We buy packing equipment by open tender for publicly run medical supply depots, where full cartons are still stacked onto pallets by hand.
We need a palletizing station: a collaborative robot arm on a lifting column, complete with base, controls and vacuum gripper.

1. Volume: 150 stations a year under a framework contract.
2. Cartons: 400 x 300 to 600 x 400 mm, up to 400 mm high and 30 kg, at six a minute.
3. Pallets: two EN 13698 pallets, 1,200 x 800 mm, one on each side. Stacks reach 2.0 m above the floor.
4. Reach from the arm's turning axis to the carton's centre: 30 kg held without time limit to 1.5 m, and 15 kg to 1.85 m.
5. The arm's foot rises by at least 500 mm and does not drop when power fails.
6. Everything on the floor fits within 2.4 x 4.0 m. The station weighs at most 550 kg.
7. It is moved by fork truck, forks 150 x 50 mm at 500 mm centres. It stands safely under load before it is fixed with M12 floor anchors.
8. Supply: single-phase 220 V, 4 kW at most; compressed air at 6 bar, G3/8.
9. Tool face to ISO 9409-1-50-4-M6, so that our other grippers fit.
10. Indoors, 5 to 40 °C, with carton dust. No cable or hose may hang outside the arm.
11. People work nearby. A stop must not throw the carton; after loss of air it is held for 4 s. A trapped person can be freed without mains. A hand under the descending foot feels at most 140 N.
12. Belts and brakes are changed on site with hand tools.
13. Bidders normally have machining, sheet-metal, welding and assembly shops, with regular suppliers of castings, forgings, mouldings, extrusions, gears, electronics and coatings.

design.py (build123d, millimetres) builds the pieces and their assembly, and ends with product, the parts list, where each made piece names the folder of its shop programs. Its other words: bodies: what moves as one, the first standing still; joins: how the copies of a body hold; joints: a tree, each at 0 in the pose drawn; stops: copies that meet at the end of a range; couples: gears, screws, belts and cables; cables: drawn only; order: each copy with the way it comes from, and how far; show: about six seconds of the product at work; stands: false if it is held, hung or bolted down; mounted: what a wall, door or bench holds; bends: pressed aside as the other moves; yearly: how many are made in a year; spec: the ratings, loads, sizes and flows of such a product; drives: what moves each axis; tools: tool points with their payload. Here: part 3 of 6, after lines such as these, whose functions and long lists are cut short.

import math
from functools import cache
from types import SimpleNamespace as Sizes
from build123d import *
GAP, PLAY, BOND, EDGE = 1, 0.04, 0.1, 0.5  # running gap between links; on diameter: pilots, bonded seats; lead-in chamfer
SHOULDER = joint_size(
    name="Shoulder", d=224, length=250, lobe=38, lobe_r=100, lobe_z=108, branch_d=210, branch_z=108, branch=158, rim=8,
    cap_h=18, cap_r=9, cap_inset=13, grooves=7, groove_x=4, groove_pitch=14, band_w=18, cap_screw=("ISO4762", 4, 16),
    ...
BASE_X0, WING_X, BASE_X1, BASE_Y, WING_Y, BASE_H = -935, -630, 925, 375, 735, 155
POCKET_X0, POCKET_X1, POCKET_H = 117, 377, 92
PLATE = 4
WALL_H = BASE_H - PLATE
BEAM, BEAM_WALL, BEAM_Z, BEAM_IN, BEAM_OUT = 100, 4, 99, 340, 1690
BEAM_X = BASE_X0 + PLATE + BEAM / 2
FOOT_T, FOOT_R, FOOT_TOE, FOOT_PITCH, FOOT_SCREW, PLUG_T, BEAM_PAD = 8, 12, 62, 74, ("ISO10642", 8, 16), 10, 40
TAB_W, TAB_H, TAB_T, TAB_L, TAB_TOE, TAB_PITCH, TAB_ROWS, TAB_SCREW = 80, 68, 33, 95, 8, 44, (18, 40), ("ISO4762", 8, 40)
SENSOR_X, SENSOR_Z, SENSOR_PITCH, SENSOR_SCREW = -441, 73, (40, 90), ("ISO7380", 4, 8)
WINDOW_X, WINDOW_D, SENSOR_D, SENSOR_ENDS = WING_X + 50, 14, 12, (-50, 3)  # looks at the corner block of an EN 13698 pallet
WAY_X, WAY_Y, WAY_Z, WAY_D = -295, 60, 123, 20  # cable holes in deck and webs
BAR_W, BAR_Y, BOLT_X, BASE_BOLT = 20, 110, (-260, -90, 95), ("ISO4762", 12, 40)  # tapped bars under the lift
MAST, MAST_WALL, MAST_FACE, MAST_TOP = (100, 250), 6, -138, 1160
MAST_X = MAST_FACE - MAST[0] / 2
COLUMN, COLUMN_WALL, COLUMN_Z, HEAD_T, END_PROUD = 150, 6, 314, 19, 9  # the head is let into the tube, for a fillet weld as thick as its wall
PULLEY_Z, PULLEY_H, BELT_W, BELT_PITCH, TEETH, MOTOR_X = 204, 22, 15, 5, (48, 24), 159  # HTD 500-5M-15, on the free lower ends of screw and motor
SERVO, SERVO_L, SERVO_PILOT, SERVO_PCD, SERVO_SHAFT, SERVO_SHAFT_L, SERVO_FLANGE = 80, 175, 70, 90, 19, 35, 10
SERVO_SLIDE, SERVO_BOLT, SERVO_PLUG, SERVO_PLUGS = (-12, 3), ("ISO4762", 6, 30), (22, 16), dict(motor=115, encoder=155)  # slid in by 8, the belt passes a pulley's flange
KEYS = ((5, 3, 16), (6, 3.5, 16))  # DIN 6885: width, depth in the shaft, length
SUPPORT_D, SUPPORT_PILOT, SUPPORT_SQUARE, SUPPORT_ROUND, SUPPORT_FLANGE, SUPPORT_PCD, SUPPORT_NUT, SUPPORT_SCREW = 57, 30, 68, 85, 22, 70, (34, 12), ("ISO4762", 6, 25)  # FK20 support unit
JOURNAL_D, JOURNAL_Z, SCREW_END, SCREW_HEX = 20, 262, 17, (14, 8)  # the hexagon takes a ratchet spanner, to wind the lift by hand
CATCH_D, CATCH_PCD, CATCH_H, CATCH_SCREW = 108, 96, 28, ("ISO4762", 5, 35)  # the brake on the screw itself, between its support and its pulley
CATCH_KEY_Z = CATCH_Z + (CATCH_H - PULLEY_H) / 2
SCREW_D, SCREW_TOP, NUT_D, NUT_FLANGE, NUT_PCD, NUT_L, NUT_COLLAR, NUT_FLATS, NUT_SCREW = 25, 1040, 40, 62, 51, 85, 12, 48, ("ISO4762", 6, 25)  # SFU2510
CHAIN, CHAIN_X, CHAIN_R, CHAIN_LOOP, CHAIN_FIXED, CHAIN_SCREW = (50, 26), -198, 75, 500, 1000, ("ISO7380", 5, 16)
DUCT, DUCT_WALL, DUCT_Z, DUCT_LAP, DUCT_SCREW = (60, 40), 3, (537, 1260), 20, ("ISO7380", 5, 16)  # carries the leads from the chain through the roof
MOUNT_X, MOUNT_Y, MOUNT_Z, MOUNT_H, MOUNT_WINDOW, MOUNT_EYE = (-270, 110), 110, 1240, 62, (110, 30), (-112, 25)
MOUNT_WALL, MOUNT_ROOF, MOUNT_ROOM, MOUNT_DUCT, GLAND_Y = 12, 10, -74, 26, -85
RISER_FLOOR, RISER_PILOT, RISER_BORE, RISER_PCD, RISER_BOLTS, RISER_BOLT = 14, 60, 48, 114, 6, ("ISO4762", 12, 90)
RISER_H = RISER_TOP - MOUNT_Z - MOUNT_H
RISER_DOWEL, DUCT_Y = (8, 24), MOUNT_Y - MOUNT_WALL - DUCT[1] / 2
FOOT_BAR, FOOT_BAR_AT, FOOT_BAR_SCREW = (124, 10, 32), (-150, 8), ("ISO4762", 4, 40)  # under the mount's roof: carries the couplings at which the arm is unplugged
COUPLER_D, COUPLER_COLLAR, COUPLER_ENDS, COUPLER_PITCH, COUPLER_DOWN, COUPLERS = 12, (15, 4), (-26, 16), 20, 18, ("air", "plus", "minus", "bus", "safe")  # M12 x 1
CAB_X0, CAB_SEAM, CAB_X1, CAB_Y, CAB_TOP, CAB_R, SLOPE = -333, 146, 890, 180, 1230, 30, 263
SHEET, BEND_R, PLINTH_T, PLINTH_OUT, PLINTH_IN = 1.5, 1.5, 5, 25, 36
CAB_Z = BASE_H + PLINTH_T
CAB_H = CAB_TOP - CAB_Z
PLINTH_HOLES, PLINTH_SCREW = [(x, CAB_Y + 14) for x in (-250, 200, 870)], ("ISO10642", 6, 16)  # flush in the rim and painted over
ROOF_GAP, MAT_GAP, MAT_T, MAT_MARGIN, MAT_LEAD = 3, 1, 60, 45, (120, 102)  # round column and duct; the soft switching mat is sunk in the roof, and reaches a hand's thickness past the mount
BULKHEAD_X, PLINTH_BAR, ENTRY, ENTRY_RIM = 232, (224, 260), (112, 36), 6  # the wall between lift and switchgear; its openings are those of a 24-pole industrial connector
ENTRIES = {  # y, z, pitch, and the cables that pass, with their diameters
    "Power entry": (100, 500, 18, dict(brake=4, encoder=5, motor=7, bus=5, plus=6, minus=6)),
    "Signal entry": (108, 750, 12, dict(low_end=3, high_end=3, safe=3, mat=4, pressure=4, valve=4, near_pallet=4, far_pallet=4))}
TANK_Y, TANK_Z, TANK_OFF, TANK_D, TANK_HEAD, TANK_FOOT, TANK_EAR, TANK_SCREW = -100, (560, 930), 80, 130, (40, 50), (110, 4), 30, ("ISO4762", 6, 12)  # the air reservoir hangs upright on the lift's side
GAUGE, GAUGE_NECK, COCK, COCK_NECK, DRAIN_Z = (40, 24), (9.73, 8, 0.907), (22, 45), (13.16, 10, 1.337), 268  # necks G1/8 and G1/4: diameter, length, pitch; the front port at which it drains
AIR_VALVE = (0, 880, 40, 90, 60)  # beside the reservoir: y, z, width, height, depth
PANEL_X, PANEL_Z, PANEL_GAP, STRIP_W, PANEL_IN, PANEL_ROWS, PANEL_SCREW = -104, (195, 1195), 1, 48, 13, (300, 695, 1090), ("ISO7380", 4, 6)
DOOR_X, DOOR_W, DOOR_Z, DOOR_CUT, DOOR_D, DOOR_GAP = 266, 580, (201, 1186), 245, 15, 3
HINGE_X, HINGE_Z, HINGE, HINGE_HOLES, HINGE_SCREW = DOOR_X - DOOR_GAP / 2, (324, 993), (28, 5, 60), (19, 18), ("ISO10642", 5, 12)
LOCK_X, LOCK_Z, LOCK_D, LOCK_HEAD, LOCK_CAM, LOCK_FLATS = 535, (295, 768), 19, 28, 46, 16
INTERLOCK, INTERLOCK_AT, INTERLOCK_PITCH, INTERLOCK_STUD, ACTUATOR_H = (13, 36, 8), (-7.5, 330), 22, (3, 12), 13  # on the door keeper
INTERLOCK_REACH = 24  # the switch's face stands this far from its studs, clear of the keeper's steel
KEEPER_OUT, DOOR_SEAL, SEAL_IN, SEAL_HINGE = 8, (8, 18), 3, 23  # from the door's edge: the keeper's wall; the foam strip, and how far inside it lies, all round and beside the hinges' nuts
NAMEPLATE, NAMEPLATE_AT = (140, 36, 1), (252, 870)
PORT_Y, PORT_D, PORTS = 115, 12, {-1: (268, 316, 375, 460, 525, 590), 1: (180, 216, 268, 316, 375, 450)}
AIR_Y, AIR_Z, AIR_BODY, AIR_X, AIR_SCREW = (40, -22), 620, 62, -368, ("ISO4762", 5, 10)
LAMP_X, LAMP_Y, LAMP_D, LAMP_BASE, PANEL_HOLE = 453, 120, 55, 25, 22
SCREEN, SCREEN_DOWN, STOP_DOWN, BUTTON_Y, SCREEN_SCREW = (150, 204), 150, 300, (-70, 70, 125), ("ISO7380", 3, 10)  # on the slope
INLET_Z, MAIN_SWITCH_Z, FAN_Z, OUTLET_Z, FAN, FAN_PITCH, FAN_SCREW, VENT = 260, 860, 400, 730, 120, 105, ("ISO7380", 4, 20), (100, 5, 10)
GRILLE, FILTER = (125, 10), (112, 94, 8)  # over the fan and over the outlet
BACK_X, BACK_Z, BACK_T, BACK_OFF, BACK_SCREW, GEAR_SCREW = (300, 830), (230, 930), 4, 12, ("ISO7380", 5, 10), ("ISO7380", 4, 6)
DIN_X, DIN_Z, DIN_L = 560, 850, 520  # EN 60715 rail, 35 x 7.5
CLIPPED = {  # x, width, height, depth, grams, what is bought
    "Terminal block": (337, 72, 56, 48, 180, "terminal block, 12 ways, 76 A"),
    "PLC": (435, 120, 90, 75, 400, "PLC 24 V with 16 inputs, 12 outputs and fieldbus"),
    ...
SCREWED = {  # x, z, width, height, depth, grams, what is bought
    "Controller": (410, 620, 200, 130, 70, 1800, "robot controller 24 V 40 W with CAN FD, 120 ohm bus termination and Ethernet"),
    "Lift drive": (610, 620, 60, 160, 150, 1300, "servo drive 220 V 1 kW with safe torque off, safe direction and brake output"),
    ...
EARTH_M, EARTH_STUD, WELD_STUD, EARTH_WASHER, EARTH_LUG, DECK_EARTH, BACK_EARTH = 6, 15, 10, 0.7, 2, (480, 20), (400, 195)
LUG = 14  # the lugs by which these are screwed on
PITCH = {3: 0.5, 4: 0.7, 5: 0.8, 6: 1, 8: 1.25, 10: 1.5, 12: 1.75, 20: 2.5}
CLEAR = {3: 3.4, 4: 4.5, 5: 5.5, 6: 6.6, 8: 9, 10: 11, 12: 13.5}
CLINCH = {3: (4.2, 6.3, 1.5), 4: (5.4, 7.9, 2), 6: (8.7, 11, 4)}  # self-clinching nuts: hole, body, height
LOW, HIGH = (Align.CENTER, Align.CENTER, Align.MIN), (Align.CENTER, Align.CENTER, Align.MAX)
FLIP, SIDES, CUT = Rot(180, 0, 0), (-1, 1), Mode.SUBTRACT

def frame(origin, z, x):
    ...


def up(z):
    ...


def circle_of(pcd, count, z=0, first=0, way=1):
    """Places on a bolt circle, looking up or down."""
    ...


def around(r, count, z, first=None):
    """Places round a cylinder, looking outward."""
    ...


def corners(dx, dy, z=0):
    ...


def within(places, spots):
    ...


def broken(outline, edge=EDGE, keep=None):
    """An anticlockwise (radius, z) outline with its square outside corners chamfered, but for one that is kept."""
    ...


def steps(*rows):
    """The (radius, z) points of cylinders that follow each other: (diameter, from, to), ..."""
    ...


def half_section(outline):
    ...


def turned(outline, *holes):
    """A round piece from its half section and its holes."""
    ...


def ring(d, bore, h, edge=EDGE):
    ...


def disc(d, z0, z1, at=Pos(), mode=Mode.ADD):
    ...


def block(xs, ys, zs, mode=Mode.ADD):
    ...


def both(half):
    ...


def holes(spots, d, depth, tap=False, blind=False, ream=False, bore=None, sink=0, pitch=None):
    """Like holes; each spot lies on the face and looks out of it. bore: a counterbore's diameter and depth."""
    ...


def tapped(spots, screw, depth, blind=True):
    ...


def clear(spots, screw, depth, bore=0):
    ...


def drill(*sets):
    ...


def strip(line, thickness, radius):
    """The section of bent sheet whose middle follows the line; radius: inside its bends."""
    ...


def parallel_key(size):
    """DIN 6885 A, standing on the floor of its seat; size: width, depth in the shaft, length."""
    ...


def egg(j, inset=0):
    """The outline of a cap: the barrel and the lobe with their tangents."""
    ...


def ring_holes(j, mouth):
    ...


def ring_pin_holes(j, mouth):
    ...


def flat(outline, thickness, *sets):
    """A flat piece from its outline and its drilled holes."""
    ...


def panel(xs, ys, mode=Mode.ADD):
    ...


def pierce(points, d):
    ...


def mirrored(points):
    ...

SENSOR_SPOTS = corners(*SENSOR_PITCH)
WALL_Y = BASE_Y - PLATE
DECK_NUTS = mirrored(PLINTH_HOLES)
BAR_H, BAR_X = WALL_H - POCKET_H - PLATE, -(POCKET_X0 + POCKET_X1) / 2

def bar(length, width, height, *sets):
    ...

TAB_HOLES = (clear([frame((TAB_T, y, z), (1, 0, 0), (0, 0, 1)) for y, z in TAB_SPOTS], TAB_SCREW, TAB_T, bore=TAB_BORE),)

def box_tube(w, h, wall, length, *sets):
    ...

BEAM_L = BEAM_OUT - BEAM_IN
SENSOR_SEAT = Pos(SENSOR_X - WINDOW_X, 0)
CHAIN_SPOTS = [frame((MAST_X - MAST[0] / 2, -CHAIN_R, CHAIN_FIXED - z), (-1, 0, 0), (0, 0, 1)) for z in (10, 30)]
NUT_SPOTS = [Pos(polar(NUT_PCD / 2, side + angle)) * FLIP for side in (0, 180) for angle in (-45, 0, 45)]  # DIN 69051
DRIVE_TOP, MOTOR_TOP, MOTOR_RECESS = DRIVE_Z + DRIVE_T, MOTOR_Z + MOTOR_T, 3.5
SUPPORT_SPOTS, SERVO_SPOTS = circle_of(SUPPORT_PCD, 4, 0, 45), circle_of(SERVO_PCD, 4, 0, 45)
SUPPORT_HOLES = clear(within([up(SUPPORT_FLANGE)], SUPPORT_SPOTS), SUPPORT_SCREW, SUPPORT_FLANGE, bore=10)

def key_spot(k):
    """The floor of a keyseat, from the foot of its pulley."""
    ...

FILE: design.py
def keyed_shaft(outline, k, *hubs):
    """hubs: the heights at which keyed hubs stand on it."""
    key = parallel_key(KEYS[k])
    with BuildPart() as piece:
        revolve(half_section(broken(outline)), Axis.Z)
        with Locations(*[up(z) * key_spot(k) for z in hubs]):
            add(key, mode=CUT)
    return piece.part


def keyed_bore(k, ends=(0, PULLEY_H)):
    disc(PULLEY_BORE[k] + 0.02, *ends, mode=CUT)
    block((0, key_spot(k).position.X - KEYS[k][0] - 0.3), both(KEYS[k][0] / 2 + 0.01), ends, CUT)


def make_ball_screw():
    shoulder = DRIVE_TOP + SUPPORT_FLANGE + 1
    shaft = keyed_shaft(steps((SCREW_END, PULLEY_Z, JOURNAL_Z), (JOURNAL_D, JOURNAL_Z, shoulder), (SCREW_D, shoulder, SCREW_TOP), (0, SCREW_TOP, PULLEY_Z)), 0, PULLEY_Z, CATCH_KEY_Z)
    with BuildPart() as piece:
        add(shaft)
        with BuildSketch(Plane.XY.offset(PULLEY_Z + EDGE)):
            RegularPolygon(SCREW_HEX[0] / 2, 6, major_radius=False)
        extrude(amount=-SCREW_HEX[1] - EDGE)
    return piece.part


def make_screw_brake():
    middle = CATCH_H / 2
    outline = steps((CATCH_D, 0, CATCH_H), (38, CATCH_H, middle + 2.2), (82, middle + 2.2, middle - 2.2), (38, middle - 2.2, 0))
    return turned(broken(outline), clear(circle_of(CATCH_PCD, 3, 0, 0, -1), CATCH_SCREW, CATCH_H))


def make_screw_brake_disc():
    """Its hub fills the shaft between pulley and journal."""
    hub = (PULLEY_Z + PULLEY_H - CATCH_KEY_Z, JOURNAL_Z - CATCH_KEY_Z)
    with BuildPart() as piece:
        disc(36, *hub)
        disc(80, PULLEY_H / 2 - 2, PULLEY_H / 2 + 2)
        keyed_bore(0, hub)
    return piece.part


def make_ball_nut():
    with BuildPart() as piece:
        revolve(half_section(broken(steps((NUT_FLANGE, -NUT_COLLAR, 0), (NUT_D, 0, NUT_L - NUT_COLLAR), (SCREW_D + 0.1, NUT_L - NUT_COLLAR, -NUT_COLLAR)))), Axis.Z)
        Box(2 * NUT_FLANGE, NUT_FLATS, 2 * NUT_L, mode=Mode.INTERSECT)
        drill(clear(within([up(-NUT_COLLAR)], NUT_SPOTS), NUT_SCREW, NUT_COLLAR))
    return piece.part


def make_support():
    """Its flange stands on z = 0, and its pilot hangs through the plate."""
    with BuildPart() as piece:
        with BuildSketch():
            Rectangle(SUPPORT_SQUARE, SUPPORT_SQUARE)
            Circle(SUPPORT_ROUND / 2, mode=Mode.INTERSECT)
        extrude(amount=SUPPORT_FLANGE)
        disc(SUPPORT_D, -SUPPORT_PILOT, 0)
        disc(30.1, -SUPPORT_PILOT, SUPPORT_FLANGE, mode=CUT)
        disc(40.1, 8 - SUPPORT_PILOT, SUPPORT_FLANGE - 8, mode=CUT)
        drill(SUPPORT_HOLES)
    return piece.part


def make_support_ring():
    """Lock nut, collars and inner rings."""
    nut, low, high, top = -SUPPORT_PILOT - 1, 8.05 - SUPPORT_PILOT, SUPPORT_FLANGE - 8.05, SUPPORT_FLANGE + 1
    return turned(steps((SUPPORT_NUT[0], nut - SUPPORT_NUT[1], nut), (30, nut, low), (40, low, high), (30, high, top), (JOURNAL_D, top, nut - SUPPORT_NUT[1])))


def make_servo():
    wide, out = SERVO_PLUG
    with BuildPart() as piece:
        Box(SERVO, SERVO, SERVO_FLANGE, align=LOW)
        with BuildSketch(Plane.XY.offset(SERVO_FLANGE)):
            Rectangle(SERVO, SERVO)
            chamfer(vertices(), 25)
        extrude(amount=SERVO_L - SERVO_FLANGE)
        disc(SERVO_PILOT, -3, 0)
        for z in SERVO_PLUGS.values():
            block(both(wide / 2), (SERVO / 2, SERVO / 2 + out), (z - wide / 2, z + wide / 2))
        disc(SERVO_SHAFT + 0.1, -3, 60, mode=CUT)
        disc(40.1, 10, 60, mode=CUT)
        drill(clear(within([up(SERVO_FLANGE)], SERVO_SPOTS), SERVO_BOLT, SERVO_FLANGE))
    return piece.part


def make_servo_shaft():
    return keyed_shaft(steps((SERVO_SHAFT, -SERVO_SHAFT_L, 10.05), (40, 10.05, 59.95), (0, 59.95, -SERVO_SHAFT_L)), 1, PULLEY_Z - MOTOR_TOP)


PULLEY_D = [teeth * BELT_PITCH / math.pi - 1.14 for teeth in TEETH]
PULLEY_BORE, PULLEY_SCREW = (SCREW_END, SERVO_SHAFT), ("ISO4026", 5, 6)


def pulley_spots(k):
    return around(PULLEY_BORE[k] / 2 + PULLEY_SCREW[2], 4, PULLEY_H / 2, -45)[:2]


def pulley_holes(k):
    return (holes(around(PULLEY_D[k] / 2, 4, PULLEY_H / 2, -45)[:2], PULLEY_SCREW[1], (PULLEY_D[k] - PULLEY_BORE[k]) / 2 + 1, tap=True),)


def pulley(k):
    d, cheek = PULLEY_D[k], (PULLEY_H - BELT_W) / 2 - 1
    with BuildPart() as piece:
        with BuildSketch(Plane.XY.offset(cheek)):
            Circle(d / 2)
            with PolarLocations(d / 2 - 0.6, TEETH[k]):
                Circle(1.5, mode=CUT)
        extrude(amount=PULLEY_H - 2 * cheek)
        for z in (0, PULLEY_H - cheek):
            disc(d + 6, z, z + cheek)
        keyed_bore(k)
        drill(*pulley_holes(k))
    return piece.part


def make_belt():
    with BuildSketch() as loop:
        for grow, mode in ((1.7, Mode.ADD), (0, CUT)):
            add(egg(Sizes(d=PULLEY_D[0], lobe_r=PULLEY_D[1] / 2, lobe=MOTOR_X), -grow), mode=mode)
    return flat(loop.sketch, BELT_W)


CHAIN_TOP, DUCT_AT, DUCT_FACE = DUCT_Z[0] + DUCT_LAP, Pos(CHAIN_X, DUCT_Y, DUCT_Z[0]), DUCT_Y + DUCT[1] / 2
CHAIN_END_SPOTS, DUCT_SPOTS = [[frame((CHAIN_X + s * 14, DUCT_FACE, z), (0, 1, 0), (1, 0, 0)) for s in SIDES] for z in (DUCT_Z[0] + DUCT_LAP / 2, DUCT_Z[1] - DUCT_LAP / 2)]
CHAIN_END_SCREW = ("ISO7380", 5, 12)
CHAIN_HOLES = (tapped([s * up(-MAST_WALL) for s in CHAIN_SPOTS], CHAIN_SCREW, 12, blind=False),
               tapped([s * up(-DUCT_WALL) for s in CHAIN_END_SPOTS], CHAIN_END_SCREW, 10, blind=False))
DUCT_HOLES = (clear(within([DUCT_AT.inverse()], CHAIN_END_SPOTS), CHAIN_END_SCREW, DUCT_WALL + 1), tapped(within([DUCT_AT.inverse()], DUCT_SPOTS), DUCT_SCREW, DUCT_WALL + 1, blind=False))


def make_cable_duct():
    return box_tube(*DUCT, DUCT_WALL, DUCT_Z[1] - DUCT_Z[0], *DUCT_HOLES)


def drag_chain(moving):
    """The run that hangs from the mast with its loop, or the end that rises with the duct"""
    (wide, high), wall, link = CHAIN, 3, 45
    with BuildPart() as piece:
        for grow, mode in ((0, Mode.ADD), (-wall, CUT)):
            with BuildSketch(Plane.YZ.offset(CHAIN_X)):
                with Locations((0, CHAIN_LOOP + CHAIN_FIXED / 2)):
                    SlotCenterToCenter(CHAIN_FIXED, 2 * CHAIN_R + high + 2 * grow, rotation=90)
                    SlotCenterToCenter(CHAIN_FIXED, 2 * CHAIN_R - high - 2 * grow, rotation=90, mode=CUT)
            extrude(amount=wide / 2 + grow, both=True, mode=mode)
        for s, top in zip(SIDES, (CHAIN_FIXED, CHAIN_TOP)):
            block((MAST_X - wide, MAST_X + wide), (0, 2 * s * CHAIN_R), (top, 2 * CHAIN_FIXED), CUT)
            for z in range(CHAIN_LOOP + link // 2, top - link, link):
                block((CHAIN_X - wide / 2 + wall, CHAIN_X + wide / 2 - wall), (s * (CHAIN_R - high), s * (CHAIN_R + high)), (z - 12, z + 12), CUT)
        block((MAST_X - MAST[0] / 2 + MAST_WALL, CHAIN_X - wide / 2), (-CHAIN_R - high / 2, high / 2 - CHAIN_R), (CHAIN_FIXED - 40, CHAIN_FIXED))
        block((CHAIN_X - wide / 2 + wall, CHAIN_X + wide / 2 - wall), (CHAIN_R + high / 2, DUCT_FACE - DUCT_WALL), (DUCT_Z[0], CHAIN_TOP))
        drill(*CHAIN_HOLES)
        block((MAST_X - wide, MAST_X + wide), (0, 2 * CHAIN_R), (CHAIN_LOOP, CHAIN_TOP), Mode.INTERSECT if moving else CUT)
    return piece.part


# ---------------------------------------------------------------- mount and riser
MOUNT_POCKETS = [((MOUNT_X[0] + MOUNT_WALL + MOUNT_ROOM) / 2, 0, MOUNT_ROOM - MOUNT_X[0] - MOUNT_WALL, 2 * (MOUNT_Y - MOUNT_WALL)),
                 (MOUNT_ROOM / 2 - 10, 0, 20 - MOUNT_ROOM, MOUNT_DUCT), *[(-10, s * GLAND_Y, 2 * (MOUNT_X[1] - MOUNT_WALL + 10), MOUNT_DUCT) for s in SIDES]]
MOUNT_CORNER = 10
GLAND_SPOT = frame((MOUNT_X[1], GLAND_Y, MOUNT_H / 2), (1, 0, 0), (0, 0, 1))
ON_FOOT_BAR, FOOT_BAR_SPOTS = Pos(*FOOT_BAR_AT, MOUNT_H - MOUNT_ROOF) * Rot(0, 0, 90), [Pos(s * (FOOT_BAR[0] / 2 - 7), 0) for s in SIDES]
COUPLER_SPOTS = {wire: frame(((k - 2) * COUPLER_PITCH, -FOOT_BAR[1] / 2, -COUPLER_DOWN), (0, -1, 0), (1, 0, 0)) for k, wire in enumerate(COUPLERS)}
FOOT_BAR_HOLES = (clear([spot * up(-FOOT_BAR[2]) * FLIP for spot in FOOT_BAR_SPOTS], FOOT_BAR_SCREW, FOOT_BAR[2]), holes(COUPLER_SPOTS.values(), COUPLER_D, FOOT_BAR[1], tap=True, pitch=1))
MOUNT_TOP_HOLES = (clear(circle_of(RISER_PCD, RISER_BOLTS, MOUNT_H, 30), RISER_BOLT, MOUNT_H), holes(circle_of(RISER_PCD, 1, MOUNT_H), RISER_DOWEL[0], RISER_DOWEL[1] / 2, ream=True, blind=True),
                   tapped(within([up(MOUNT_ROOF) * ON_FOOT_BAR], FOOT_BAR_SPOTS), FOOT_BAR_SCREW, MOUNT_ROOF, blind=False))
MOUNT_SIDE_HOLES = (clear([up(-MOUNT_Z) * spot * up(MOUNT_WALL) for spot in DUCT_SPOTS], DUCT_SCREW, MOUNT_WALL + 1), holes([GLAND_SPOT], 20, MOUNT_WALL + 8, tap=True, pitch=1.5),
                    holes([frame((MOUNT_EYE[0], -MOUNT_Y, MOUNT_H / 2), (0, -1, 0), (1, 0, 0))], MOUNT_EYE[1], MOUNT_WALL + 3))


def make_mount():
    with BuildPart() as piece:
        block(MOUNT_X, both(MOUNT_Y), (0, MOUNT_H))
        for x, y, length, width in MOUNT_POCKETS:
            with BuildSketch():
                with Locations((x, y)):
                    RectangleRounded(length, width, MOUNT_CORNER)
            extrude(amount=MOUNT_H - MOUNT_ROOF, mode=CUT)
        with BuildSketch(Plane.YZ.offset(MOUNT_X[0])):
            with Locations((0, MOUNT_H / 2)):
                RectangleRounded(*MOUNT_WINDOW, 6)
        extrude(amount=MOUNT_WALL, mode=CUT)
        disc(RISER_PILOT, 0, MOUNT_H, mode=CUT)
        drill(*MOUNT_TOP_HOLES, *MOUNT_SIDE_HOLES)
    return piece.part


def make_coupling_bar():
    return bar(*FOOT_BAR, *FOOT_BAR_HOLES)


def make_coupling():
    """A screw-in socket with the arm's plug in it, as one piece"""
    (back, front), (collar, high) = COUPLER_ENDS, COUPLER_COLLAR
    return turned(broken(steps((COUPLER_D, back, 0), (collar, 0, high), (COUPLER_D, high, front), (0, front, back))))


RISER_OUTLINE = broken(steps((RISER_PILOT - PLAY, -4, 0), (SHOULDER.branch_d, 0, RISER_H - SHOULDER.band_w), (SHOULDER.band_d, RISER_H - SHOULDER.band_w, RISER_H),
                             (SHOULDER.spigot_d, RISER_H, RISER_FLOOR), (RISER_BORE, RISER_FLOOR, -4)))
RISER_HOLES = (clear(circle_of(RISER_PCD, RISER_BOLTS, RISER_FLOOR, 30), RISER_BOLT, RISER_FLOOR), holes(circle_of(RISER_PCD, 1, RISER_FLOOR), RISER_DOWEL[0] + 0.1, RISER_FLOOR),
               ring_holes(SHOULDER, up(RISER_H)), ring_pin_holes(SHOULDER, up(RISER_H)))


def make_riser():
    return turned(RISER_OUTLINE, *RISER_HOLES)


def make_gland():
    with BuildPart() as piece:
        revolve(half_section([(0, -10), (10, -10), (10, 0), (15, 0), (15, 24), (9, 32), (9, 44), (0, 44)]), Axis.Z)
        with BuildSketch():
            RegularPolygon(16, 6, major_radius=False)
        extrude(amount=10)
    return piece.part


# ---------------------------------------------------------------- pedestal and cabinet: sheet steel
IN_Y, SLOPE_X, SLOPE_Z = CAB_Y - SHEET, CAB_X1 - SLOPE, CAB_TOP - SLOPE
FRONT = frame((CAB_X0, 0, 0), (-1, 0, 0), (0, -1, 0))  # on each face z looks out of the cabinet and y is up
END = frame((CAB_X1, 0, 0), (1, 0, 0), (0, 1, 0))
NEAR = frame((0, -CAB_Y, 0), (0, -1, 0), (1, 0, 0))
ON_SLOPE = frame((SLOPE_X, 0, CAB_TOP), (1, 0, 1), (0, 1, 0))
PORT_SPOTS = [FRONT * Pos(-s * PORT_Y, z) for s, heights in PORTS.items() for z in heights]
AIR_MIDDLE = sum(AIR_Y) / 2
AIR_SPOTS = [FRONT * Pos(-y, AIR_Z) for y in AIR_Y]
LAMP_SPOTS = [Pos(LAMP_X, s * LAMP_Y, CAB_TOP) for s in SIDES]
SCREEN_AT, STOP_AT, INLET_AT, MAIN_SWITCH_AT, FAN_AT = ON_SLOPE * Pos(0, -SCREEN_DOWN), ON_SLOPE * Pos(0, -STOP_DOWN), END * Pos(0, INLET_Z), END * Pos(0, MAIN_SWITCH_Z), END * Pos(0, FAN_Z)

ON_BULKHEAD, VENTS = frame((BULKHEAD_X, 0, 0), (-1, 0, 0), (0, -1, 0)), [FAN_AT, END * Pos(0, OUTLET_Z)]
SCREEN_SPOTS, FAN_SPOTS = corners(SCREEN[1] - 10, SCREEN[0] - 10), corners(FAN_PITCH, FAN_PITCH)
RESET_AT, KEY_AT, RELEASE_AT = [STOP_AT * Pos(y, 0) for y in BUTTON_Y]
NECK_SPOTS = [*LAMP_SPOTS, STOP_AT, RESET_AT, KEY_AT, RELEASE_AT, INLET_AT, MAIN_SWITCH_AT]
PLINTH_SINKS = (clear([Pos(x, y, PLINTH_T) for x, y in mirrored(PLINTH_HOLES)], PLINTH_SCREW, PLINTH_T),)
PANEL_SPOTS = [(x, z) for x in (PANEL_X + PANEL_IN, CAB_SEAM - PANEL_IN) for z in PANEL_ROWS]
BACK_SPOTS = [(x, z) for x in (BACK_X[0] + 20, BACK_X[1] - 20) for z in (BACK_Z[0] + 20, BACK_Z[1] - 20)]


def punch(spots, d):
    for spot in spots:
        disc(d, -SHEET - 0.5, 0.5, spot, CUT)


def make_plinth():
    with BuildSketch() as outline:
        panel((CAB_X0 - PLINTH_OUT, CAB_X1 + 10), both(CAB_Y + PLINTH_OUT))
        fillet(vertices().group_by(Axis.X)[0], CAB_R + PLINTH_OUT)
        for x0, x1 in ((CAB_X0 + PLINTH_IN - 12, PLINTH_BAR[0]), (PLINTH_BAR[1], CAB_X1 - PLINTH_IN)):
            with Locations(((x0 + x1) / 2, 0)):
                RectangleRounded(x1 - x0, 2 * (CAB_Y - PLINTH_IN), 10, mode=CUT)
    return flat(outline.sketch, PLINTH_T, *PLINTH_SINKS)


MID, KNEE = SHEET / 2, SHEET / 2 * math.tan(math.radians(22.5))
PEDESTAL_LINE = [(CAB_SEAM - PANEL_GAP / 2, MID - CAB_Y), (CAB_X0 + MID, MID - CAB_Y), (CAB_X0 + MID, CAB_Y - MID), (CAB_SEAM - PANEL_GAP / 2, CAB_Y - MID)]
HOOD_LINE = [(CAB_SEAM, CAB_TOP - MID), (SLOPE_X - KNEE, CAB_TOP - MID), (CAB_X1 - MID, SLOPE_Z - KNEE), (CAB_X1 - MID, CAB_Z)]


def make_pedestal():
    with BuildPart() as piece:
        extrude(up(CAB_Z) * strip(PEDESTAL_LINE, SHEET, CAB_R - SHEET), CAB_H, dir=(0, 0, 1))
        block((PANEL_X, CAB_SEAM), (-CAB_Y - 1, 0), PANEL_Z, CUT)
        punch(PORT_SPOTS, PORT_D)
        punch([FRONT * Pos(-AIR_MIDDLE, AIR_Z)], PORT_D)
        punch(AIR_SPOTS, CLEAR[AIR_SCREW[1]])
    return piece.part


def lift_ways(gap):
    """Column and duct are smooth, and fill these at every height."""
    RectangleRounded(COLUMN + 2 * gap, COLUMN + 2 * gap, 2 * COLUMN_WALL + gap, mode=CUT)
    with Locations((CHAIN_X, DUCT_Y)):
        RectangleRounded(DUCT[0] + 2 * gap, DUCT[1] + 2 * gap, 2 * DUCT_WALL + gap, mode=CUT)


SETBACK = SHEET + BEND_R
MAT_X, MAT_Y = (MOUNT_X[0] - MAT_MARGIN, MOUNT_X[1] + MAT_MARGIN), MOUNT_Y + MAT_MARGIN
TRAY_RIM = [(MAT_X[sx > 0] - sx * BEND_R, sy * (MAT_Y - BEND_R)) for sx, sy in ((-1, -1), (1, -1), (1, 1), (-1, 1))]


def pan(face, rim, depth, way=1):
    """Sheet whose outside is z = 0, with a flange folded up (1) or down (-1) along each edge of its face; rim: the face's corners, anticlockwise."""
    rim = [Vector(*p) for p in rim]
    flange = strip([(-1, way * MID), (SETBACK - MID, way * MID), (SETBACK - MID, way * depth)], SHEET, BEND_R)
    with BuildPart() as piece:
        extrude(face, SHEET, dir=(0, 0, way))
        for a, b in zip(rim, rim[1:] + rim[:1]):
            along = (b - a).normalized()
            extrude(Plane(origin=a, x_dir=(along.Y, -along.X, 0), z_dir=-along) * flange, (b - a).length, dir=along)
    return piece.part


def tray_floor(gap):
    with BuildSketch() as outline:
        Polygon(*TRAY_RIM, align=None)
        lift_ways(gap)
    return outline.sketch


def make_mat_tray():
    """Hangs under the roof, and leaves the mat room to give"""
    with BuildSketch() as floor:
        add(tray_floor(ROOF_GAP))
        pierce([MAT_LEAD], 8)
    return pan(floor.sketch, TRAY_RIM, MAT_T)


def make_safety_mat():
    """Fills its tray up to the roof."""
    return flat(tray_floor(MAT_GAP), MAT_T)


def make_pedestal_top():
    with BuildSketch() as outline:
        panel((CAB_X0 + SHEET, CAB_SEAM), both(IN_Y))
        fillet(vertices().group_by(Axis.X)[0], CAB_R - SHEET)
        panel(MAT_X, both(MAT_Y), CUT)
    return flat(outline.sketch, SHEET)


def vent_slots():
    with GridLocations(0, VENT[2], 1, 9):
        SlotOverall(*VENT[:2])


def make_hood():
    with BuildPart() as piece:
        extrude(Plane.XZ * strip(HOOD_LINE, SHEET, BEND_R), IN_Y, both=True)
        block(MAT_X, both(MAT_Y), (CAB_TOP - SHEET, CAB_TOP), CUT)
        punch(NECK_SPOTS, PANEL_HOLE + 0.3)
        punch(within([FAN_AT], FAN_SPOTS), CLEAR[FAN_SCREW[1]])
        punch(within(VENTS[1:], FAN_SPOTS), CLINCH[FAN_SCREW[1]][0])
        with BuildSketch(Plane(SCREEN_AT)):
            RectangleRounded(SCREEN[1] - 20, SCREEN[0] - 20, 2)
        extrude(amount=-SHEET, mode=CUT)
        with BuildSketch(Plane(END)):
            with Locations((0, FAN_Z), (0, OUTLET_Z)):
                vent_slots()
        extrude(amount=-SHEET, mode=CUT)
        punch(within([SCREEN_AT], SCREEN_SPOTS), CLINCH[SCREEN_SCREW[1]][0])
    return piece.part


def side_outline():
    with BuildSketch() as outline:
        Polygon((CAB_SEAM + PANEL_GAP / 2, CAB_Z), (CAB_X1, CAB_Z), (CAB_X1, SLOPE_Z), (SLOPE_X, CAB_TOP), (CAB_SEAM + PANEL_GAP / 2, CAB_TOP), align=None)
    return outline.sketch


def door_corners(grow=0):
    """The door's outline from its lower hinge corner, anticlockwise."""
    h, knee = DOOR_Z[1] - DOOR_Z[0], grow * math.tan(math.radians(22.5))
    return [(-grow, -grow), (DOOR_W + grow, -grow), (DOOR_W + grow, h - DOOR_CUT + knee), (DOOR_W - DOOR_CUT + knee, h + grow), (-grow, h + grow)]


def hinge_spots(side):
    return [Pos(side * HINGE_HOLES[0], s * HINGE_HOLES[1]) for s in SIDES]


def make_door_frame():
    with BuildSketch() as outline:
        add(side_outline())
        Polygon(*[(DOOR_X + x, DOOR_Z[0] + z) for x, z in door_corners(DOOR_GAP)], align=None, mode=CUT)
        pierce(within([Pos(HINGE_X, z) for z in HINGE_Z], hinge_spots(-1)), CLEAR[HINGE_SCREW[1]])
    return flat(outline.sketch, SHEET)


STANDOFF_D = 7.1


def make_cabinet_back():
    with BuildSketch() as outline:
        add(side_outline())
        pierce(BACK_SPOTS, STANDOFF_D)
        pierce([BACK_EARTH], EARTH_M)
    return flat(outline.sketch, SHEET)


def make_service_panel():
    with BuildSketch() as outline:
        panel((PANEL_X + PANEL_GAP, CAB_SEAM - PANEL_GAP), (PANEL_Z[0] + PANEL_GAP, PANEL_Z[1] - PANEL_GAP))
        pierce(PANEL_SPOTS, CLEAR[PANEL_SCREW[1]] + 0.5)
    return flat(outline.sketch, SHEET)


def make_panel_strip():
    with BuildSketch() as outline:
        Rectangle(STRIP_W, PANEL_Z[1] - PANEL_Z[0])
        pierce([(PANEL_IN, z - sum(PANEL_Z) / 2) for z in PANEL_ROWS], CLINCH[PANEL_SCREW[1]][0])
    return flat(outline.sketch, SHEET)


DOOR_RIM, KEEPER_RIM = door_corners(-SETBACK), door_corners(KEEPER_OUT - SETBACK)
ON_KEEPER = frame((DOOR_W + DOOR_GAP + INTERLOCK_AT[0], INTERLOCK_AT[1], 0), (0, 0, -1), (-1, 0, 0))
INTERLOCK_SPOTS = [Pos(0, s * INTERLOCK_PITCH / 2) for s in SIDES]


def seal_edge(inside):
    """The outer (0) or the inner (1) edge of the door's seal."""
    return [(max(x, SEAL_HINGE + inside * DOOR_SEAL[0]), z) for x, z in door_corners(-SEAL_IN - inside * DOOR_SEAL[0])]


def make_door_keeper():
    """The rebate behind the whole opening, in which the door lies"""
    with BuildSketch() as floor:
        Polygon(*KEEPER_RIM, align=None)
        Polygon(*seal_edge(1), align=None, mode=CUT)
        pierce([spot.position for spot in within([ON_KEEPER], INTERLOCK_SPOTS)], INTERLOCK_STUD[0])
    return pan(floor.sketch, KEEPER_RIM, DOOR_D)


def lock_section(play=0):
    """Two flats keep the lock from turning in the door."""
    with BuildSketch() as section:
        Circle((LOCK_D + play) / 2)
        Rectangle(LOCK_FLATS + play, 2 * LOCK_D, mode=Mode.INTERSECT)
    return section.sketch


def make_door():
    with BuildSketch() as face:
        Polygon(*DOOR_RIM, align=None)
        with Locations(*[(LOCK_X, z - DOOR_Z[0]) for z in LOCK_Z]):
            add(lock_section(0.3), mode=CUT)
        pierce(within([Pos(HINGE_X - DOOR_X, z - DOOR_Z[0]) for z in HINGE_Z], hinge_spots(1)), CLEAR[HINGE_SCREW[1]])
    return pan(face.sketch, DOOR_RIM, DOOR_D, -1)


def make_nameplate():
    with BuildSketch() as outline:
        RectangleRounded(*NAMEPLATE[:2], 2)
    return flat(outline.sketch, NAMEPLATE[2])


def lug_spots(unit):
    x, z, w, h = unit[:4]
    return [Pos(x + s * (w / 2 - 10), z + s * (h + LUG) / 2) for s in SIDES]


TANK_SPOTS = [Pos(s * (TANK_FOOT[0] / 2 - 10), z) for s in SIDES for z in (TANK_Z[0] - TANK_EAR / 2, TANK_Z[1] + TANK_EAR / 2)]
ENTRY_SPOTS = {name: Pos(-y, z) for name, (y, z, *_) in ENTRIES.items()}


def make_bulkhead():
    """Welded in all round: grease, belt dust and air stay on the lift's side"""
    with BuildSketch() as outline:
        panel(both(IN_Y), (CAB_Z, CAB_TOP - SHEET))
        with Locations(*ENTRY_SPOTS.values()):
            RectangleRounded(*ENTRY, 3, mode=CUT)
        pierce(within([Pos(-TANK_Y, 0)], TANK_SPOTS), CLINCH[TANK_SCREW[1]][0])
        pierce(lug_spots(AIR_VALVE), CLINCH[GEAR_SCREW[1]][0])
    return flat(outline.sketch, SHEET)


DIN_SPOTS = [Pos(DIN_X + k * (DIN_L / 2 - 15), DIN_Z) for k in (-1, 0, 1)]
GEAR_SPOTS = DIN_SPOTS + [spot for unit in SCREWED.values() for spot in lug_spots(unit)]
BACK_HOLES = (tapped(within([up(BACK_T)], GEAR_SPOTS), GEAR_SCREW, BACK_T, blind=False),)


def make_back_plate():
    with BuildSketch() as outline:
        panel(BACK_X, BACK_Z)
        fillet(vertices(), 6)
        pierce(BACK_SPOTS, CLEAR[BACK_SCREW[1]])
    return flat(outline.sketch, BACK_T, *BACK_HOLES)


# ---------------------------------------------------------------- bought pieces of the cabinet
def hinge_leaf(side):
    """y runs along the pin; the leaf lies under z = 0 on the given side of it."""
    reach, t, length = HINGE
    third = length / 6
    with BuildPart() as piece:
        block((side * (t + 0.3), side * reach), both(length / 2), (-t, 0))
        fillet(piece.edges().filter_by(Axis.Z).group_by(Axis.X)[-(side > 0)], 5)
        for y0, y1 in [both(third - 0.1)] if side > 0 else [(-length / 2, -third), (third, length / 2)]:
            disc(2 * t, y0, y1, Rot(-90, 0, 0))
            block((0, side * (t + 1)), (y0, y1), (-t, 0))
        disc(t + 0.1 * (side > 0), -third, third, Rot(-90, 0, 0), CUT if side > 0 else Mode.ADD)
        drill(clear(hinge_spots(side), HINGE_SCREW, t))
    return piece.part


def make_lock():
    with BuildPart() as piece:
        revolve(half_section(broken(steps((LOCK_D, -DOOR_D - 1, 0), (LOCK_HEAD, 0, 5), (14.1, 5, -3), (10.1, -3, -DOOR_D - 1)), 1)), Axis.Z)
        for s in SIDES:
            block((s * LOCK_FLATS / 2, s * LOCK_D), both(LOCK_D), (-DOOR_D - 1, 0), CUT)
    return piece.part


CAM_Z, CAM_T, CAM_SQUARE, CAM_SCREW = -DOOR_D - SHEET - 0.1, 3, 7, ("ISO7380", 5, 10)
CORE_HOLES = (tapped([up(CAM_Z - CAM_T + 0.3) * FLIP], CAM_SCREW, 12),)


def make_lock_core():
    with BuildPart() as piece:
        disc(14, -2.95, 2)
        disc(10, CAM_Z, 0)
        block(both(CAM_SQUARE / 2), both(CAM_SQUARE / 2), (CAM_Z - CAM_T + 0.3, 8))
        drill(*CORE_HOLES)
    return piece.part


def make_lock_cam():
    """Its ramps draw the door in against the foam strip."""
    half, ramp, rise = 9.5, 7.5, CAM_T - 0.5
    with BuildPart() as piece:
        with BuildSketch(Plane.XY.offset(CAM_Z)):
            SlotCenterPoint((0, -LOCK_CAM / 2 + 4), (0, 0), 2 * half)
            Rectangle(CAM_SQUARE + 0.1, CAM_SQUARE + 0.1, mode=CUT)
        extrude(amount=-CAM_T)
        with BuildSketch(Plane.XZ.offset(LOCK_CAM / 3)):
            with Locations((0, CAM_Z - CAM_T)):
                Polygon((-half, CAM_T - rise), (ramp - half, CAM_T), (half - ramp, CAM_T), (half, CAM_T - rise), (half, 2 * CAM_T), (-half, 2 * CAM_T), align=None)
        extrude(amount=LOCK_CAM, mode=CUT)
    return piece.part


def make_door_seal():
    with BuildSketch() as outline:
        Polygon(*seal_edge(0), align=None)
        Polygon(*seal_edge(1), align=None, mode=CUT)
    return flat(outline.sketch, DOOR_SEAL[1])


def entry_ways(name):
    """Each cable of an entry plate, with its distance from the middle and its diameter."""
    pitch, ways = ENTRIES[name][2:]
    return [(way, (k - (len(ways) - 1) / 2) * pitch, d) for k, (way, d) in enumerate(ways.items())]


def entry_plate(name):
    """Snaps into the bulkhead, and closes round each cable."""
    (wide, high), barb = ENTRY, 0.6
    with BuildPart() as piece:
        for grow, z0, z1, taper in ((ENTRY_RIM, 0, 4, 0), (0, 0, -SHEET, 0), (barb, -SHEET, -SHEET - 3, 20)):
            with BuildSketch(Plane.XY.offset(z0)):
                RectangleRounded(wide + 2 * grow, high + 2 * grow, 3 + grow)
            extrude(amount=z1 - z0, taper=taper)
        for _, y, d in entry_ways(name):
            disc(d, *both(ENTRY_RIM), Pos(-y, 0), CUT)
    return piece.part


TANK_PORT_Z = TANK_Z[1] + TANK_HEAD[1] / 2
GAUGE_SPOT, COCK_SPOT = Pos(0, TANK_PORT_Z, TANK_OFF + TANK_HEAD[0] / 2), frame((0, TANK_Z[0], TANK_OFF), (0, -1, 0), (0, 0, 1))
TANK_NECKS = ((GAUGE_SPOT, GAUGE_NECK), (COCK_SPOT, COCK_NECK))


def make_air_tank():
    """The block on top holds the non-return valve, and behind it pressure switch, gauge and outlet; the cock is at the lowest point."""
    (z0, z1), (width, t), (head, head_h) = TANK_Z, TANK_FOOT, TANK_HEAD
    with BuildPart() as piece:
        disc(TANK_D, z0, z1, frame((0, 0, TANK_OFF), (0, 1, 0), (1, 0, 0)))
        fillet(piece.edges().filter_by(GeomType.CIRCLE), TANK_D / 4)
        block(both(head / 2), (z1, z1 + head_h), (TANK_OFF - head / 2, TANK_OFF + head / 2))
        block(both(width / 2), (z0 - TANK_EAR, z1 + TANK_EAR), (0, t))
        for z in (z0 + 60, z1 - 60):
            block(both(width / 3), (z - 10, z + 10), (t, TANK_OFF - TANK_D / 3))
        for mouth, (d, length, _) in TANK_NECKS:
            disc(d, -length - 2, 0, mouth, CUT)
        drill(clear(within([up(t)], TANK_SPOTS), TANK_SCREW, t))
    return piece.part


def make_tank_gauge():
    (d, h), (neck, length, _) = GAUGE, GAUGE_NECK
    return turned(broken(steps((neck, -length, 0), (14, 0, 8), (d, 8, 8 + h), (d - 4, 8 + h, 7 + h), (0, 7 + h, -length))))


def make_dump_valve():
    (d, h), (neck, length, _) = COCK, COCK_NECK
    with BuildPart() as piece:
        revolve(half_section(broken(steps((neck, -length, 0), (d, 0, h - 12), (14, h - 12, h), (0, h, -length)))), Axis.Z)
        disc(8, 0, d, frame((0, 0, h / 2 - 4), (1, 0, 0), (0, 1, 0)))
        block((d - 4, d), (-6, 24), (h / 2 - 9, h / 2 + 1))
    return piece.part


def port_grommet(bore=0):
    return turned([(bore / 2, -4), (PORT_D / 2 - 0.5, -4), (PORT_D / 2 + 0.6, -SHEET), (PORT_D / 2, -SHEET), (PORT_D / 2, 0), (9, 0), (8, 3), (4, 3), *[(4, 0), (0, 0)] * (not bore)])


AIR_OUT, AIR_BOWL = CAB_X0 - AIR_X, 95
AIR_HOLES = (tapped([Pos(AIR_MIDDLE - y, 0) * FLIP for y in AIR_Y], AIR_SCREW, 10),)
AIR_TOWERS = [frame((AIR_MIDDLE - y, 0, AIR_OUT), (0, 1, 0), (1, 0, 0)) for y in AIR_Y]
BOWL_NECK, DRAIN_NECK, KNOB_NECK, NECK_L = 36, 10, 30, 8  # threads of 1.5 pitch
AIR_NECKS = [(tower * up(-AIR_BODY / 2) * FLIP, BOWL_NECK) for tower in AIR_TOWERS] + [(AIR_TOWERS[0] * up(AIR_BODY / 2), KNOB_NECK)]


def make_air_unit():
    """Filter-regulator with its gauge, and lubricator with its sight dome."""
    with BuildPart() as piece:
        with BuildSketch(Plane.XZ):
            with Locations(*[(AIR_MIDDLE - y, AIR_OUT) for y in AIR_Y]):
                RectangleRounded(AIR_BODY - 4, AIR_BODY - 4, 8)
        extrude(amount=AIR_BODY / 2, both=True)
        block(both(AIR_BODY - 16), both(14), (0, AIR_OUT + 14))
        disc(40, AIR_OUT, AIR_OUT + AIR_BODY / 2 + 6, Pos(AIR_MIDDLE - AIR_Y[0], 0))
        disc(20, AIR_BODY / 2, AIR_BODY / 2 + 20, AIR_TOWERS[1])
        disc(16.66, -12, 0, frame((2 - AIR_BODY, 0, AIR_OUT), (-1, 0, 0), (0, 1, 0)), CUT)  # inlet G3/8
        for mouth, d in AIR_NECKS:
            disc(d, -NECK_L - 2, 0, mouth, CUT)
        drill(*AIR_HOLES)
    return piece.part


def make_air_bowl():
    with BuildPart() as piece:
        Cylinder(23, AIR_BOWL, align=HIGH)
        fillet(piece.edges().sort_by(Axis.Z)[0], 8)
        with PolarLocations(23, 6):
            with Locations(up(-20)):
                Box(3, 6, 55, align=HIGH, mode=CUT)
        disc(BOWL_NECK, 0, NECK_L)
        disc(BOWL_NECK - 6, NECK_L + 2 - AIR_BOWL, NECK_L, mode=CUT)
        disc(DRAIN_NECK, -AIR_BOWL, 0, mode=CUT)
    return piece.part


def make_air_knob():
    return turned(broken(steps((KNOB_NECK, -NECK_L, 0), (40, 0, 8), (32, 8, 60), (0, 60, -NECK_L)), 1))


def make_air_drain():
    return turned(broken(steps((10, -24, -14), (20, -14, 0), (DRAIN_NECK, 0, NECK_L), (0, NECK_L, -24)), 1))


def panel_device(*rows):
    """Something on a threaded neck for a 22 mm hole; rows: what stands outside."""
    return turned(broken(steps((PANEL_HOLE - 1.5, -38, -14), (PANEL_HOLE, -14, 0), *rows, (0, rows[-1][2], -38)), 1))


def make_lamp_dome():
    with BuildPart() as piece:
        Cylinder(LAMP_D / 2, 35, align=LOW)
        fillet(piece.edges().sort_by(Axis.Z)[-1], LAMP_D / 2 - 2)
    return piece.part


def make_screen():
    with BuildPart() as piece:
        with BuildSketch():
            RectangleRounded(SCREEN[1], SCREEN[0], 4)
        extrude(amount=6)
        block(both(SCREEN[1] / 2 - 12), both(SCREEN[0] / 2 - 12), (-30, 0))
        block(both(77), both(43), (5, 6), CUT)
        drill(clear(within([up(6)], SCREEN_SPOTS), SCREEN_SCREW, 6))
    return piece.part


FAN_HOLES = (tapped(FAN_SPOTS, FAN_SCREW, 12),)


def make_fan():
    with BuildPart() as piece:
        with BuildSketch():
            RectangleRounded(FAN, FAN, 6)
            Circle(FAN / 2 - 3, mode=CUT)
            Circle(21)
            with PolarLocations(39, 7):
                Rectangle(42, 3, rotation=20)
        extrude(amount=-25)
        drill(*FAN_HOLES)
    return piece.part


def make_filter_grille():
    size, high = GRILLE
    with BuildPart() as piece:
        with BuildSketch():
            RectangleRounded(size, size, 6)
        extrude(amount=high)
        with BuildSketch():
            vent_slots()
        extrude(amount=high, mode=CUT)
        Box(*FILTER, align=LOW, mode=CUT)
        drill(clear(within([up(high)], FAN_SPOTS), FAN_SCREW, high))
    return piece.part


def make_filter_mat():
    return bar(*FILTER)


def make_din_rail():
    half = [(13.5, 0), (13.5, 6.5), (17.5, 6.5), (17.5, 7.5), (12.5, 7.5), (12.5, 1)]
    with BuildPart() as piece:
        with BuildSketch(Plane.YZ):
            Polygon(*half, *[(-y, z) for y, z in half[::-1]], align=None)
        extrude(amount=DIN_L / 2, both=True)
        drill(clear(within([Pos(-DIN_X, -DIN_Z, 1)], DIN_SPOTS), GEAR_SCREW, 1))
    return piece.part


def clipped_unit(name):
    w, h, deep = CLIPPED[name][1:4]
    with BuildPart() as piece:
        block(both(w / 2), both(h / 2), (4, 0.7 * deep))
        block(both(w / 2), both(0.3 * h), (0.7 * deep, deep))
        block(both(w / 2), both(17.6), (6.45, 7.5), CUT)
        block(both(w / 2), both(17), (4, 6.45), CUT)
    return piece.part


def screwed_unit(unit):
    x, z, w, h, deep = unit[:5]
    with BuildPart() as piece:
        block(both(w / 2), both(h / 2), (0, deep))
        block(both(w / 2), both(h / 2 + LUG), (0, 2))
        with Locations(up(deep)):
            with GridLocations(0, h / 8, 1, 5):
                Box(0.6 * w, 4, 2, mode=CUT)
        drill(clear(within([Pos(-x, -z, 2)], lug_spots(unit)), GEAR_SCREW, 2))
    return piece.part


def stud(m, length):
    return turned([(0, 0), (m / 2, 0), (m / 2, length - m / 10), (0.4 * m, length), (0, length)])


def make_interlock():
    with BuildPart() as piece:
        block((-INTERLOCK[0] / 2, INTERLOCK_REACH + INTERLOCK[0] / 2), both(INTERLOCK[1] / 2), (0, INTERLOCK[2]))
        drill(holes(within([up(INTERLOCK[2])], INTERLOCK_SPOTS), CLEAR[INTERLOCK_STUD[0]], INTERLOCK[2]))
    return piece.part


def make_interlock_magnet():
    return bar(*INTERLOCK[:2], ACTUATOR_H)


def make_earth_washer():
    return turned(ring(11, EARTH_M + 0.4, EARTH_WASHER, 0))


def make_earth_lug():
    with BuildSketch() as outline:
        SlotCenterPoint((8, 0), (0, 0), 11)
        Circle(EARTH_M / 2 + 0.2, mode=CUT)
    return flat(outline.sketch, EARTH_LUG)


# ---------------------------------------------------------------- where each copy sits, and what it moves with
PLACES, WHERE, BODIES, JOINS, PIECES, SCREWS = {}, {}, {"frame": []}, [], {}, {}
X, Y, Z = Vector(1, 0, 0), Vector(0, 1, 0), Vector(0, 0, 1)
WHITE, BLACK, ANODISED = "#f1f1f3 paint", "#141414 paint", "#121212 anodised aluminium"
ALU, STEEL, THIN = "aluminium 6061-T6", "mild steel S235", "steel DC01"


def made(material, finish, folder=None):
    return {"folder": folder, "material": material, "finish": finish}


def bought(name, finish="steel", grams=None, tapped_holes=(), threads=(), **more):
    threads = [*threads, *[thread(False, h.d, spot.position, (spot * up(-h.depth)).position) for h in tapped_holes for spot in h.spots]]
    return {"bought": name, "finish": finish, **({"grams": grams} if grams else {}), **({"threads": threads} if threads else {}), **more}


def thread(male, d, start, end, pitch=None):
    return {"male": male, "d": d, "pitch": pitch or PITCH[d], "from": list(start), "to": list(end)}


def spacer(j, tier, finish="brass"):
    h = j.posts[tier]
    ends = [thread(True, j.post_m, (0, 0, 0), (0, 0, -j.post_stud)), thread(False, j.post_m, (0, 0, h), (0, 0, h - j.post_stud - 0.5))]
    return bought(f"hexagon spacer M{j.post_m} x {h}, male and female", finish, threads=ends)


def place(name, kind, spots, body="frame"):
    """Sets copies of a piece, and gives their names."""
    PIECES[name] = {**kind, "folder": kind["folder"] or name.lower().replace(" ", "_")} if "folder" in kind else kind
    names = []
    for spot in spots if isinstance(spots, list) else [spots]:
        PLACES.setdefault(name, []).append(spot)
        names.append(f"{name}-{len(PLACES[name])}")
        WHERE[names[-1]] = spot
    BODIES.setdefault(body, []).extend(names)
    return names


def screws(name, screw, spots, body="frame", finish="blackened steel"):
    SCREWS[name] = screw
    return place(name, bought("{} M{}x{}".format(*screw), finish), spots, body)


def seats(at, h):
    """Where the screws of a set of holes bear."""
    return [at * spot * up(-h.bore[1] if h.bore else 0) for spot in h.spots]


def join(how, firsts, seconds):
    """Joins each with its partner, or all with a single one."""
    count = max(len(firsts), len(seconds))
    JOINS.extend([firsts[k * len(firsts) // count], seconds[k * len(seconds) // count], how] for k in range(count))


def axis_of(at):
    return [round(v, 6) for v in Plane(at).z_dir]


def put(names, travel, way=1):
    """The steps that bring copies in: along their own z, against it, or along a given direction."""
    steps_ = {}
    for name in names:
        direction = way if isinstance(way, Vector) else Plane(WHERE[name]).z_dir * way
        steps_.setdefault(tuple(round(v, 5) + 0.0 for v in direction), []).append(name)
    return [{"put": group, "from": list(direction), "travel": travel} for direction, group in steps_.items()]


def lead(names, *moves):
    """A step with several straight moves, from the place outward."""
    return [{"put": names, "path": [list(move) for move in moves]}]


def first(names):
    return [{"put": names}]


def aside(name, steps_):
    return [{"group": name, "steps": steps_}]


def bring(name, way, travel):
    return put(["@" + name], travel, way)


def earth_point(at, plate, through=0, body="frame"):
    """A stud of its own, kept free of paint, with toothed washer, lug and nut: clinched through a plate, or welded where its head would show."""
    if through:
        pin = place("Earth stud", bought(f"STUD M{EARTH_M}x{EARTH_STUD}", "zinc steel"), at * up(-through), body)
    else:
        pin = place("Door stud", bought(f"weld stud M{EARTH_M} x {WELD_STUD}", "zinc steel", threads=[thread(True, EARTH_M, (0, 0, 0), (0, 0, WELD_STUD))]), at, body)
    washer = place("Earth washer", bought(f"toothed lock washer DIN 6798 for M{EARTH_M}", "zinc steel"), at, body)
    lug = place("Earth lug", bought(f"ring lug M{EARTH_M} for 4 mm2", "tin", 2), at * up(EARTH_WASHER), body)
    nut = place("Earth nut", bought(f"ISO4032 M{EARTH_M}", "zinc steel"), at * up(EARTH_WASHER + EARTH_LUG), body)
    join("press" if through else "weld", pin, plate)
    return put(pin, 30, -1 if through else 1) + put(washer, 30) + put(lug, 30) + put(nut, 30)


def along(y):
    return frame((0, y, 0), -Y, X)


def across(x):
    return frame((x, 0, 0), X, Y)


# Screws without a lock nut or toothed washer go in with thread locker, which also seals those in the gripper
# The base
black_plate, white_plate = made(STEEL, BLACK), made(STEEL, WHITE)
deck = place("Deck", black_plate, up(WALL_H))
sides = place("Side wall", black_plate, [along(-WALL_Y), along(BASE_Y)])
front = place("Front wall", black_plate, across(BASE_X0))
rear = place("Rear wall", black_plate, across(BASE_X1 - PLATE))
webs = place("Web", black_plate, [across(x) for x in (-POCKET_X1 - PLATE, -POCKET_X0, POCKET_X0 - PLATE, POCKET_X1)])
roofs = place("Pocket roof", black_plate, [Pos(s * -BAR_X, 0, POCKET_H) for s in SIDES])
wing_walls = place("Wing wall", black_plate, [across(WING_X - PLATE) * Pos(y, 0) for y in (PLATE - WING_Y - BASE_Y, 0)])
guides = place("Beam guide", black_plate, [along(y) for y in (PLATE - WING_Y, -WALL_Y, BASE_Y, WING_Y)])
pocket_bars = place("Pocket bar", black_plate, [Pos(BAR_X, s * BAR_Y, WALL_H) for s in SIDES])
middle_bars = place("Middle bar", black_plate, [Pos(0, s * BAR_Y, WALL_H) for s in SIDES])
join("weld", sides + front + rear + webs + wing_walls + guides + pocket_bars + middle_bars, deck)
for side in sides:
    join("weld", webs + rear + roofs, [side])
for pocket_bar, middle_bar in zip(pocket_bars, middle_bars):
    join("weld", [pocket_bar], webs[:2])
    join("weld", [middle_bar], webs[1:3])
join("weld", webs, roofs)
join("weld", guides, front)
join("weld", guides, wing_walls)
TABS = [Pos(BASE_X0, s * (WING_Y - TAB_W / 2)) * Rot(0, 0, 180) for s in SIDES] + [Pos(BASE_X1, s * (BASE_Y - TAB_W / 2)) for s in SIDES]
tabs = place("Floor tab", black_plate, TABS)
tab_screws = screws("Tab screw", TAB_SCREW, [s for at in TABS for s in seats(at, TAB_HOLES[0])])
tab_nuts = place("Tab nut", bought("ISO7040 M8", "zinc steel"), [at * spot * up(-TAB_T - PLATE) * FLIP for at in TABS for spot in TAB_HOLES[0].spots])
deck_nuts = place("Deck nut", bought("CLINCH M6", "zinc steel"), [Pos(x, y, WALL_H) * FLIP for x, y in DECK_NUTS])
join("press", deck_nuts, deck)
BASE_EARTH = Pos(*DECK_EARTH, BASE_H) * Rot(0, 0, 90)
SENSORS = [frame((SENSOR_X, s * WALL_Y, SENSOR_Z), Y * s, -X) for s in SIDES]
brackets = place("Sensor bracket", made(STEEL, "zinc steel"), [at * up(-PLATE) for at in SENSORS])
sensors = place("Pallet sensor", bought("photoelectric sensor 24 V, M12 x 1, range 300 mm", "nickel", 40, threads=[thread(True, SENSOR_D, *[(0, 0, z) for z in SENSOR_ENDS], 1)]), within(SENSORS, [SENSOR_SEAT]))
sensor_nuts = place("Sensor nut", bought("ISO4035 M12x1", "nickel"), within(SENSORS, [SENSOR_SEAT * up(-PLATE) * FLIP]))
sensor_screws = screws("Sensor screw", SENSOR_SCREW, within([at * up(PLATE) for at in SENSORS], SENSOR_SPOTS))
WAY_GROMMET = bought(f"cable grommet for a {WAY_D} mm hole", "black rubber", material="rubber")
deck_grommets = place("Way grommet", WAY_GROMMET, [Pos(WAY_X, s * WAY_Y, BASE_H) for s in SIDES])
web_grommets = place("Way grommet", WAY_GROMMET, [frame((-POCKET_X1 - PLATE, s * WAY_Y, WAY_Z), -X, Z) for s in SIDES])
join("snap", deck_grommets, deck)
join("snap", web_grommets, webs[:1])
BEAMS = [frame((BEAM_X, s * BEAM_IN, BEAM_Z), Y * s, X * -s) for s in SIDES]
beams = place("Outrigger", white_plate, BEAMS)
plugs = place("Outrigger plug", white_plate, [at * up(BEAM_L - PLUG_T) for at in BEAMS])
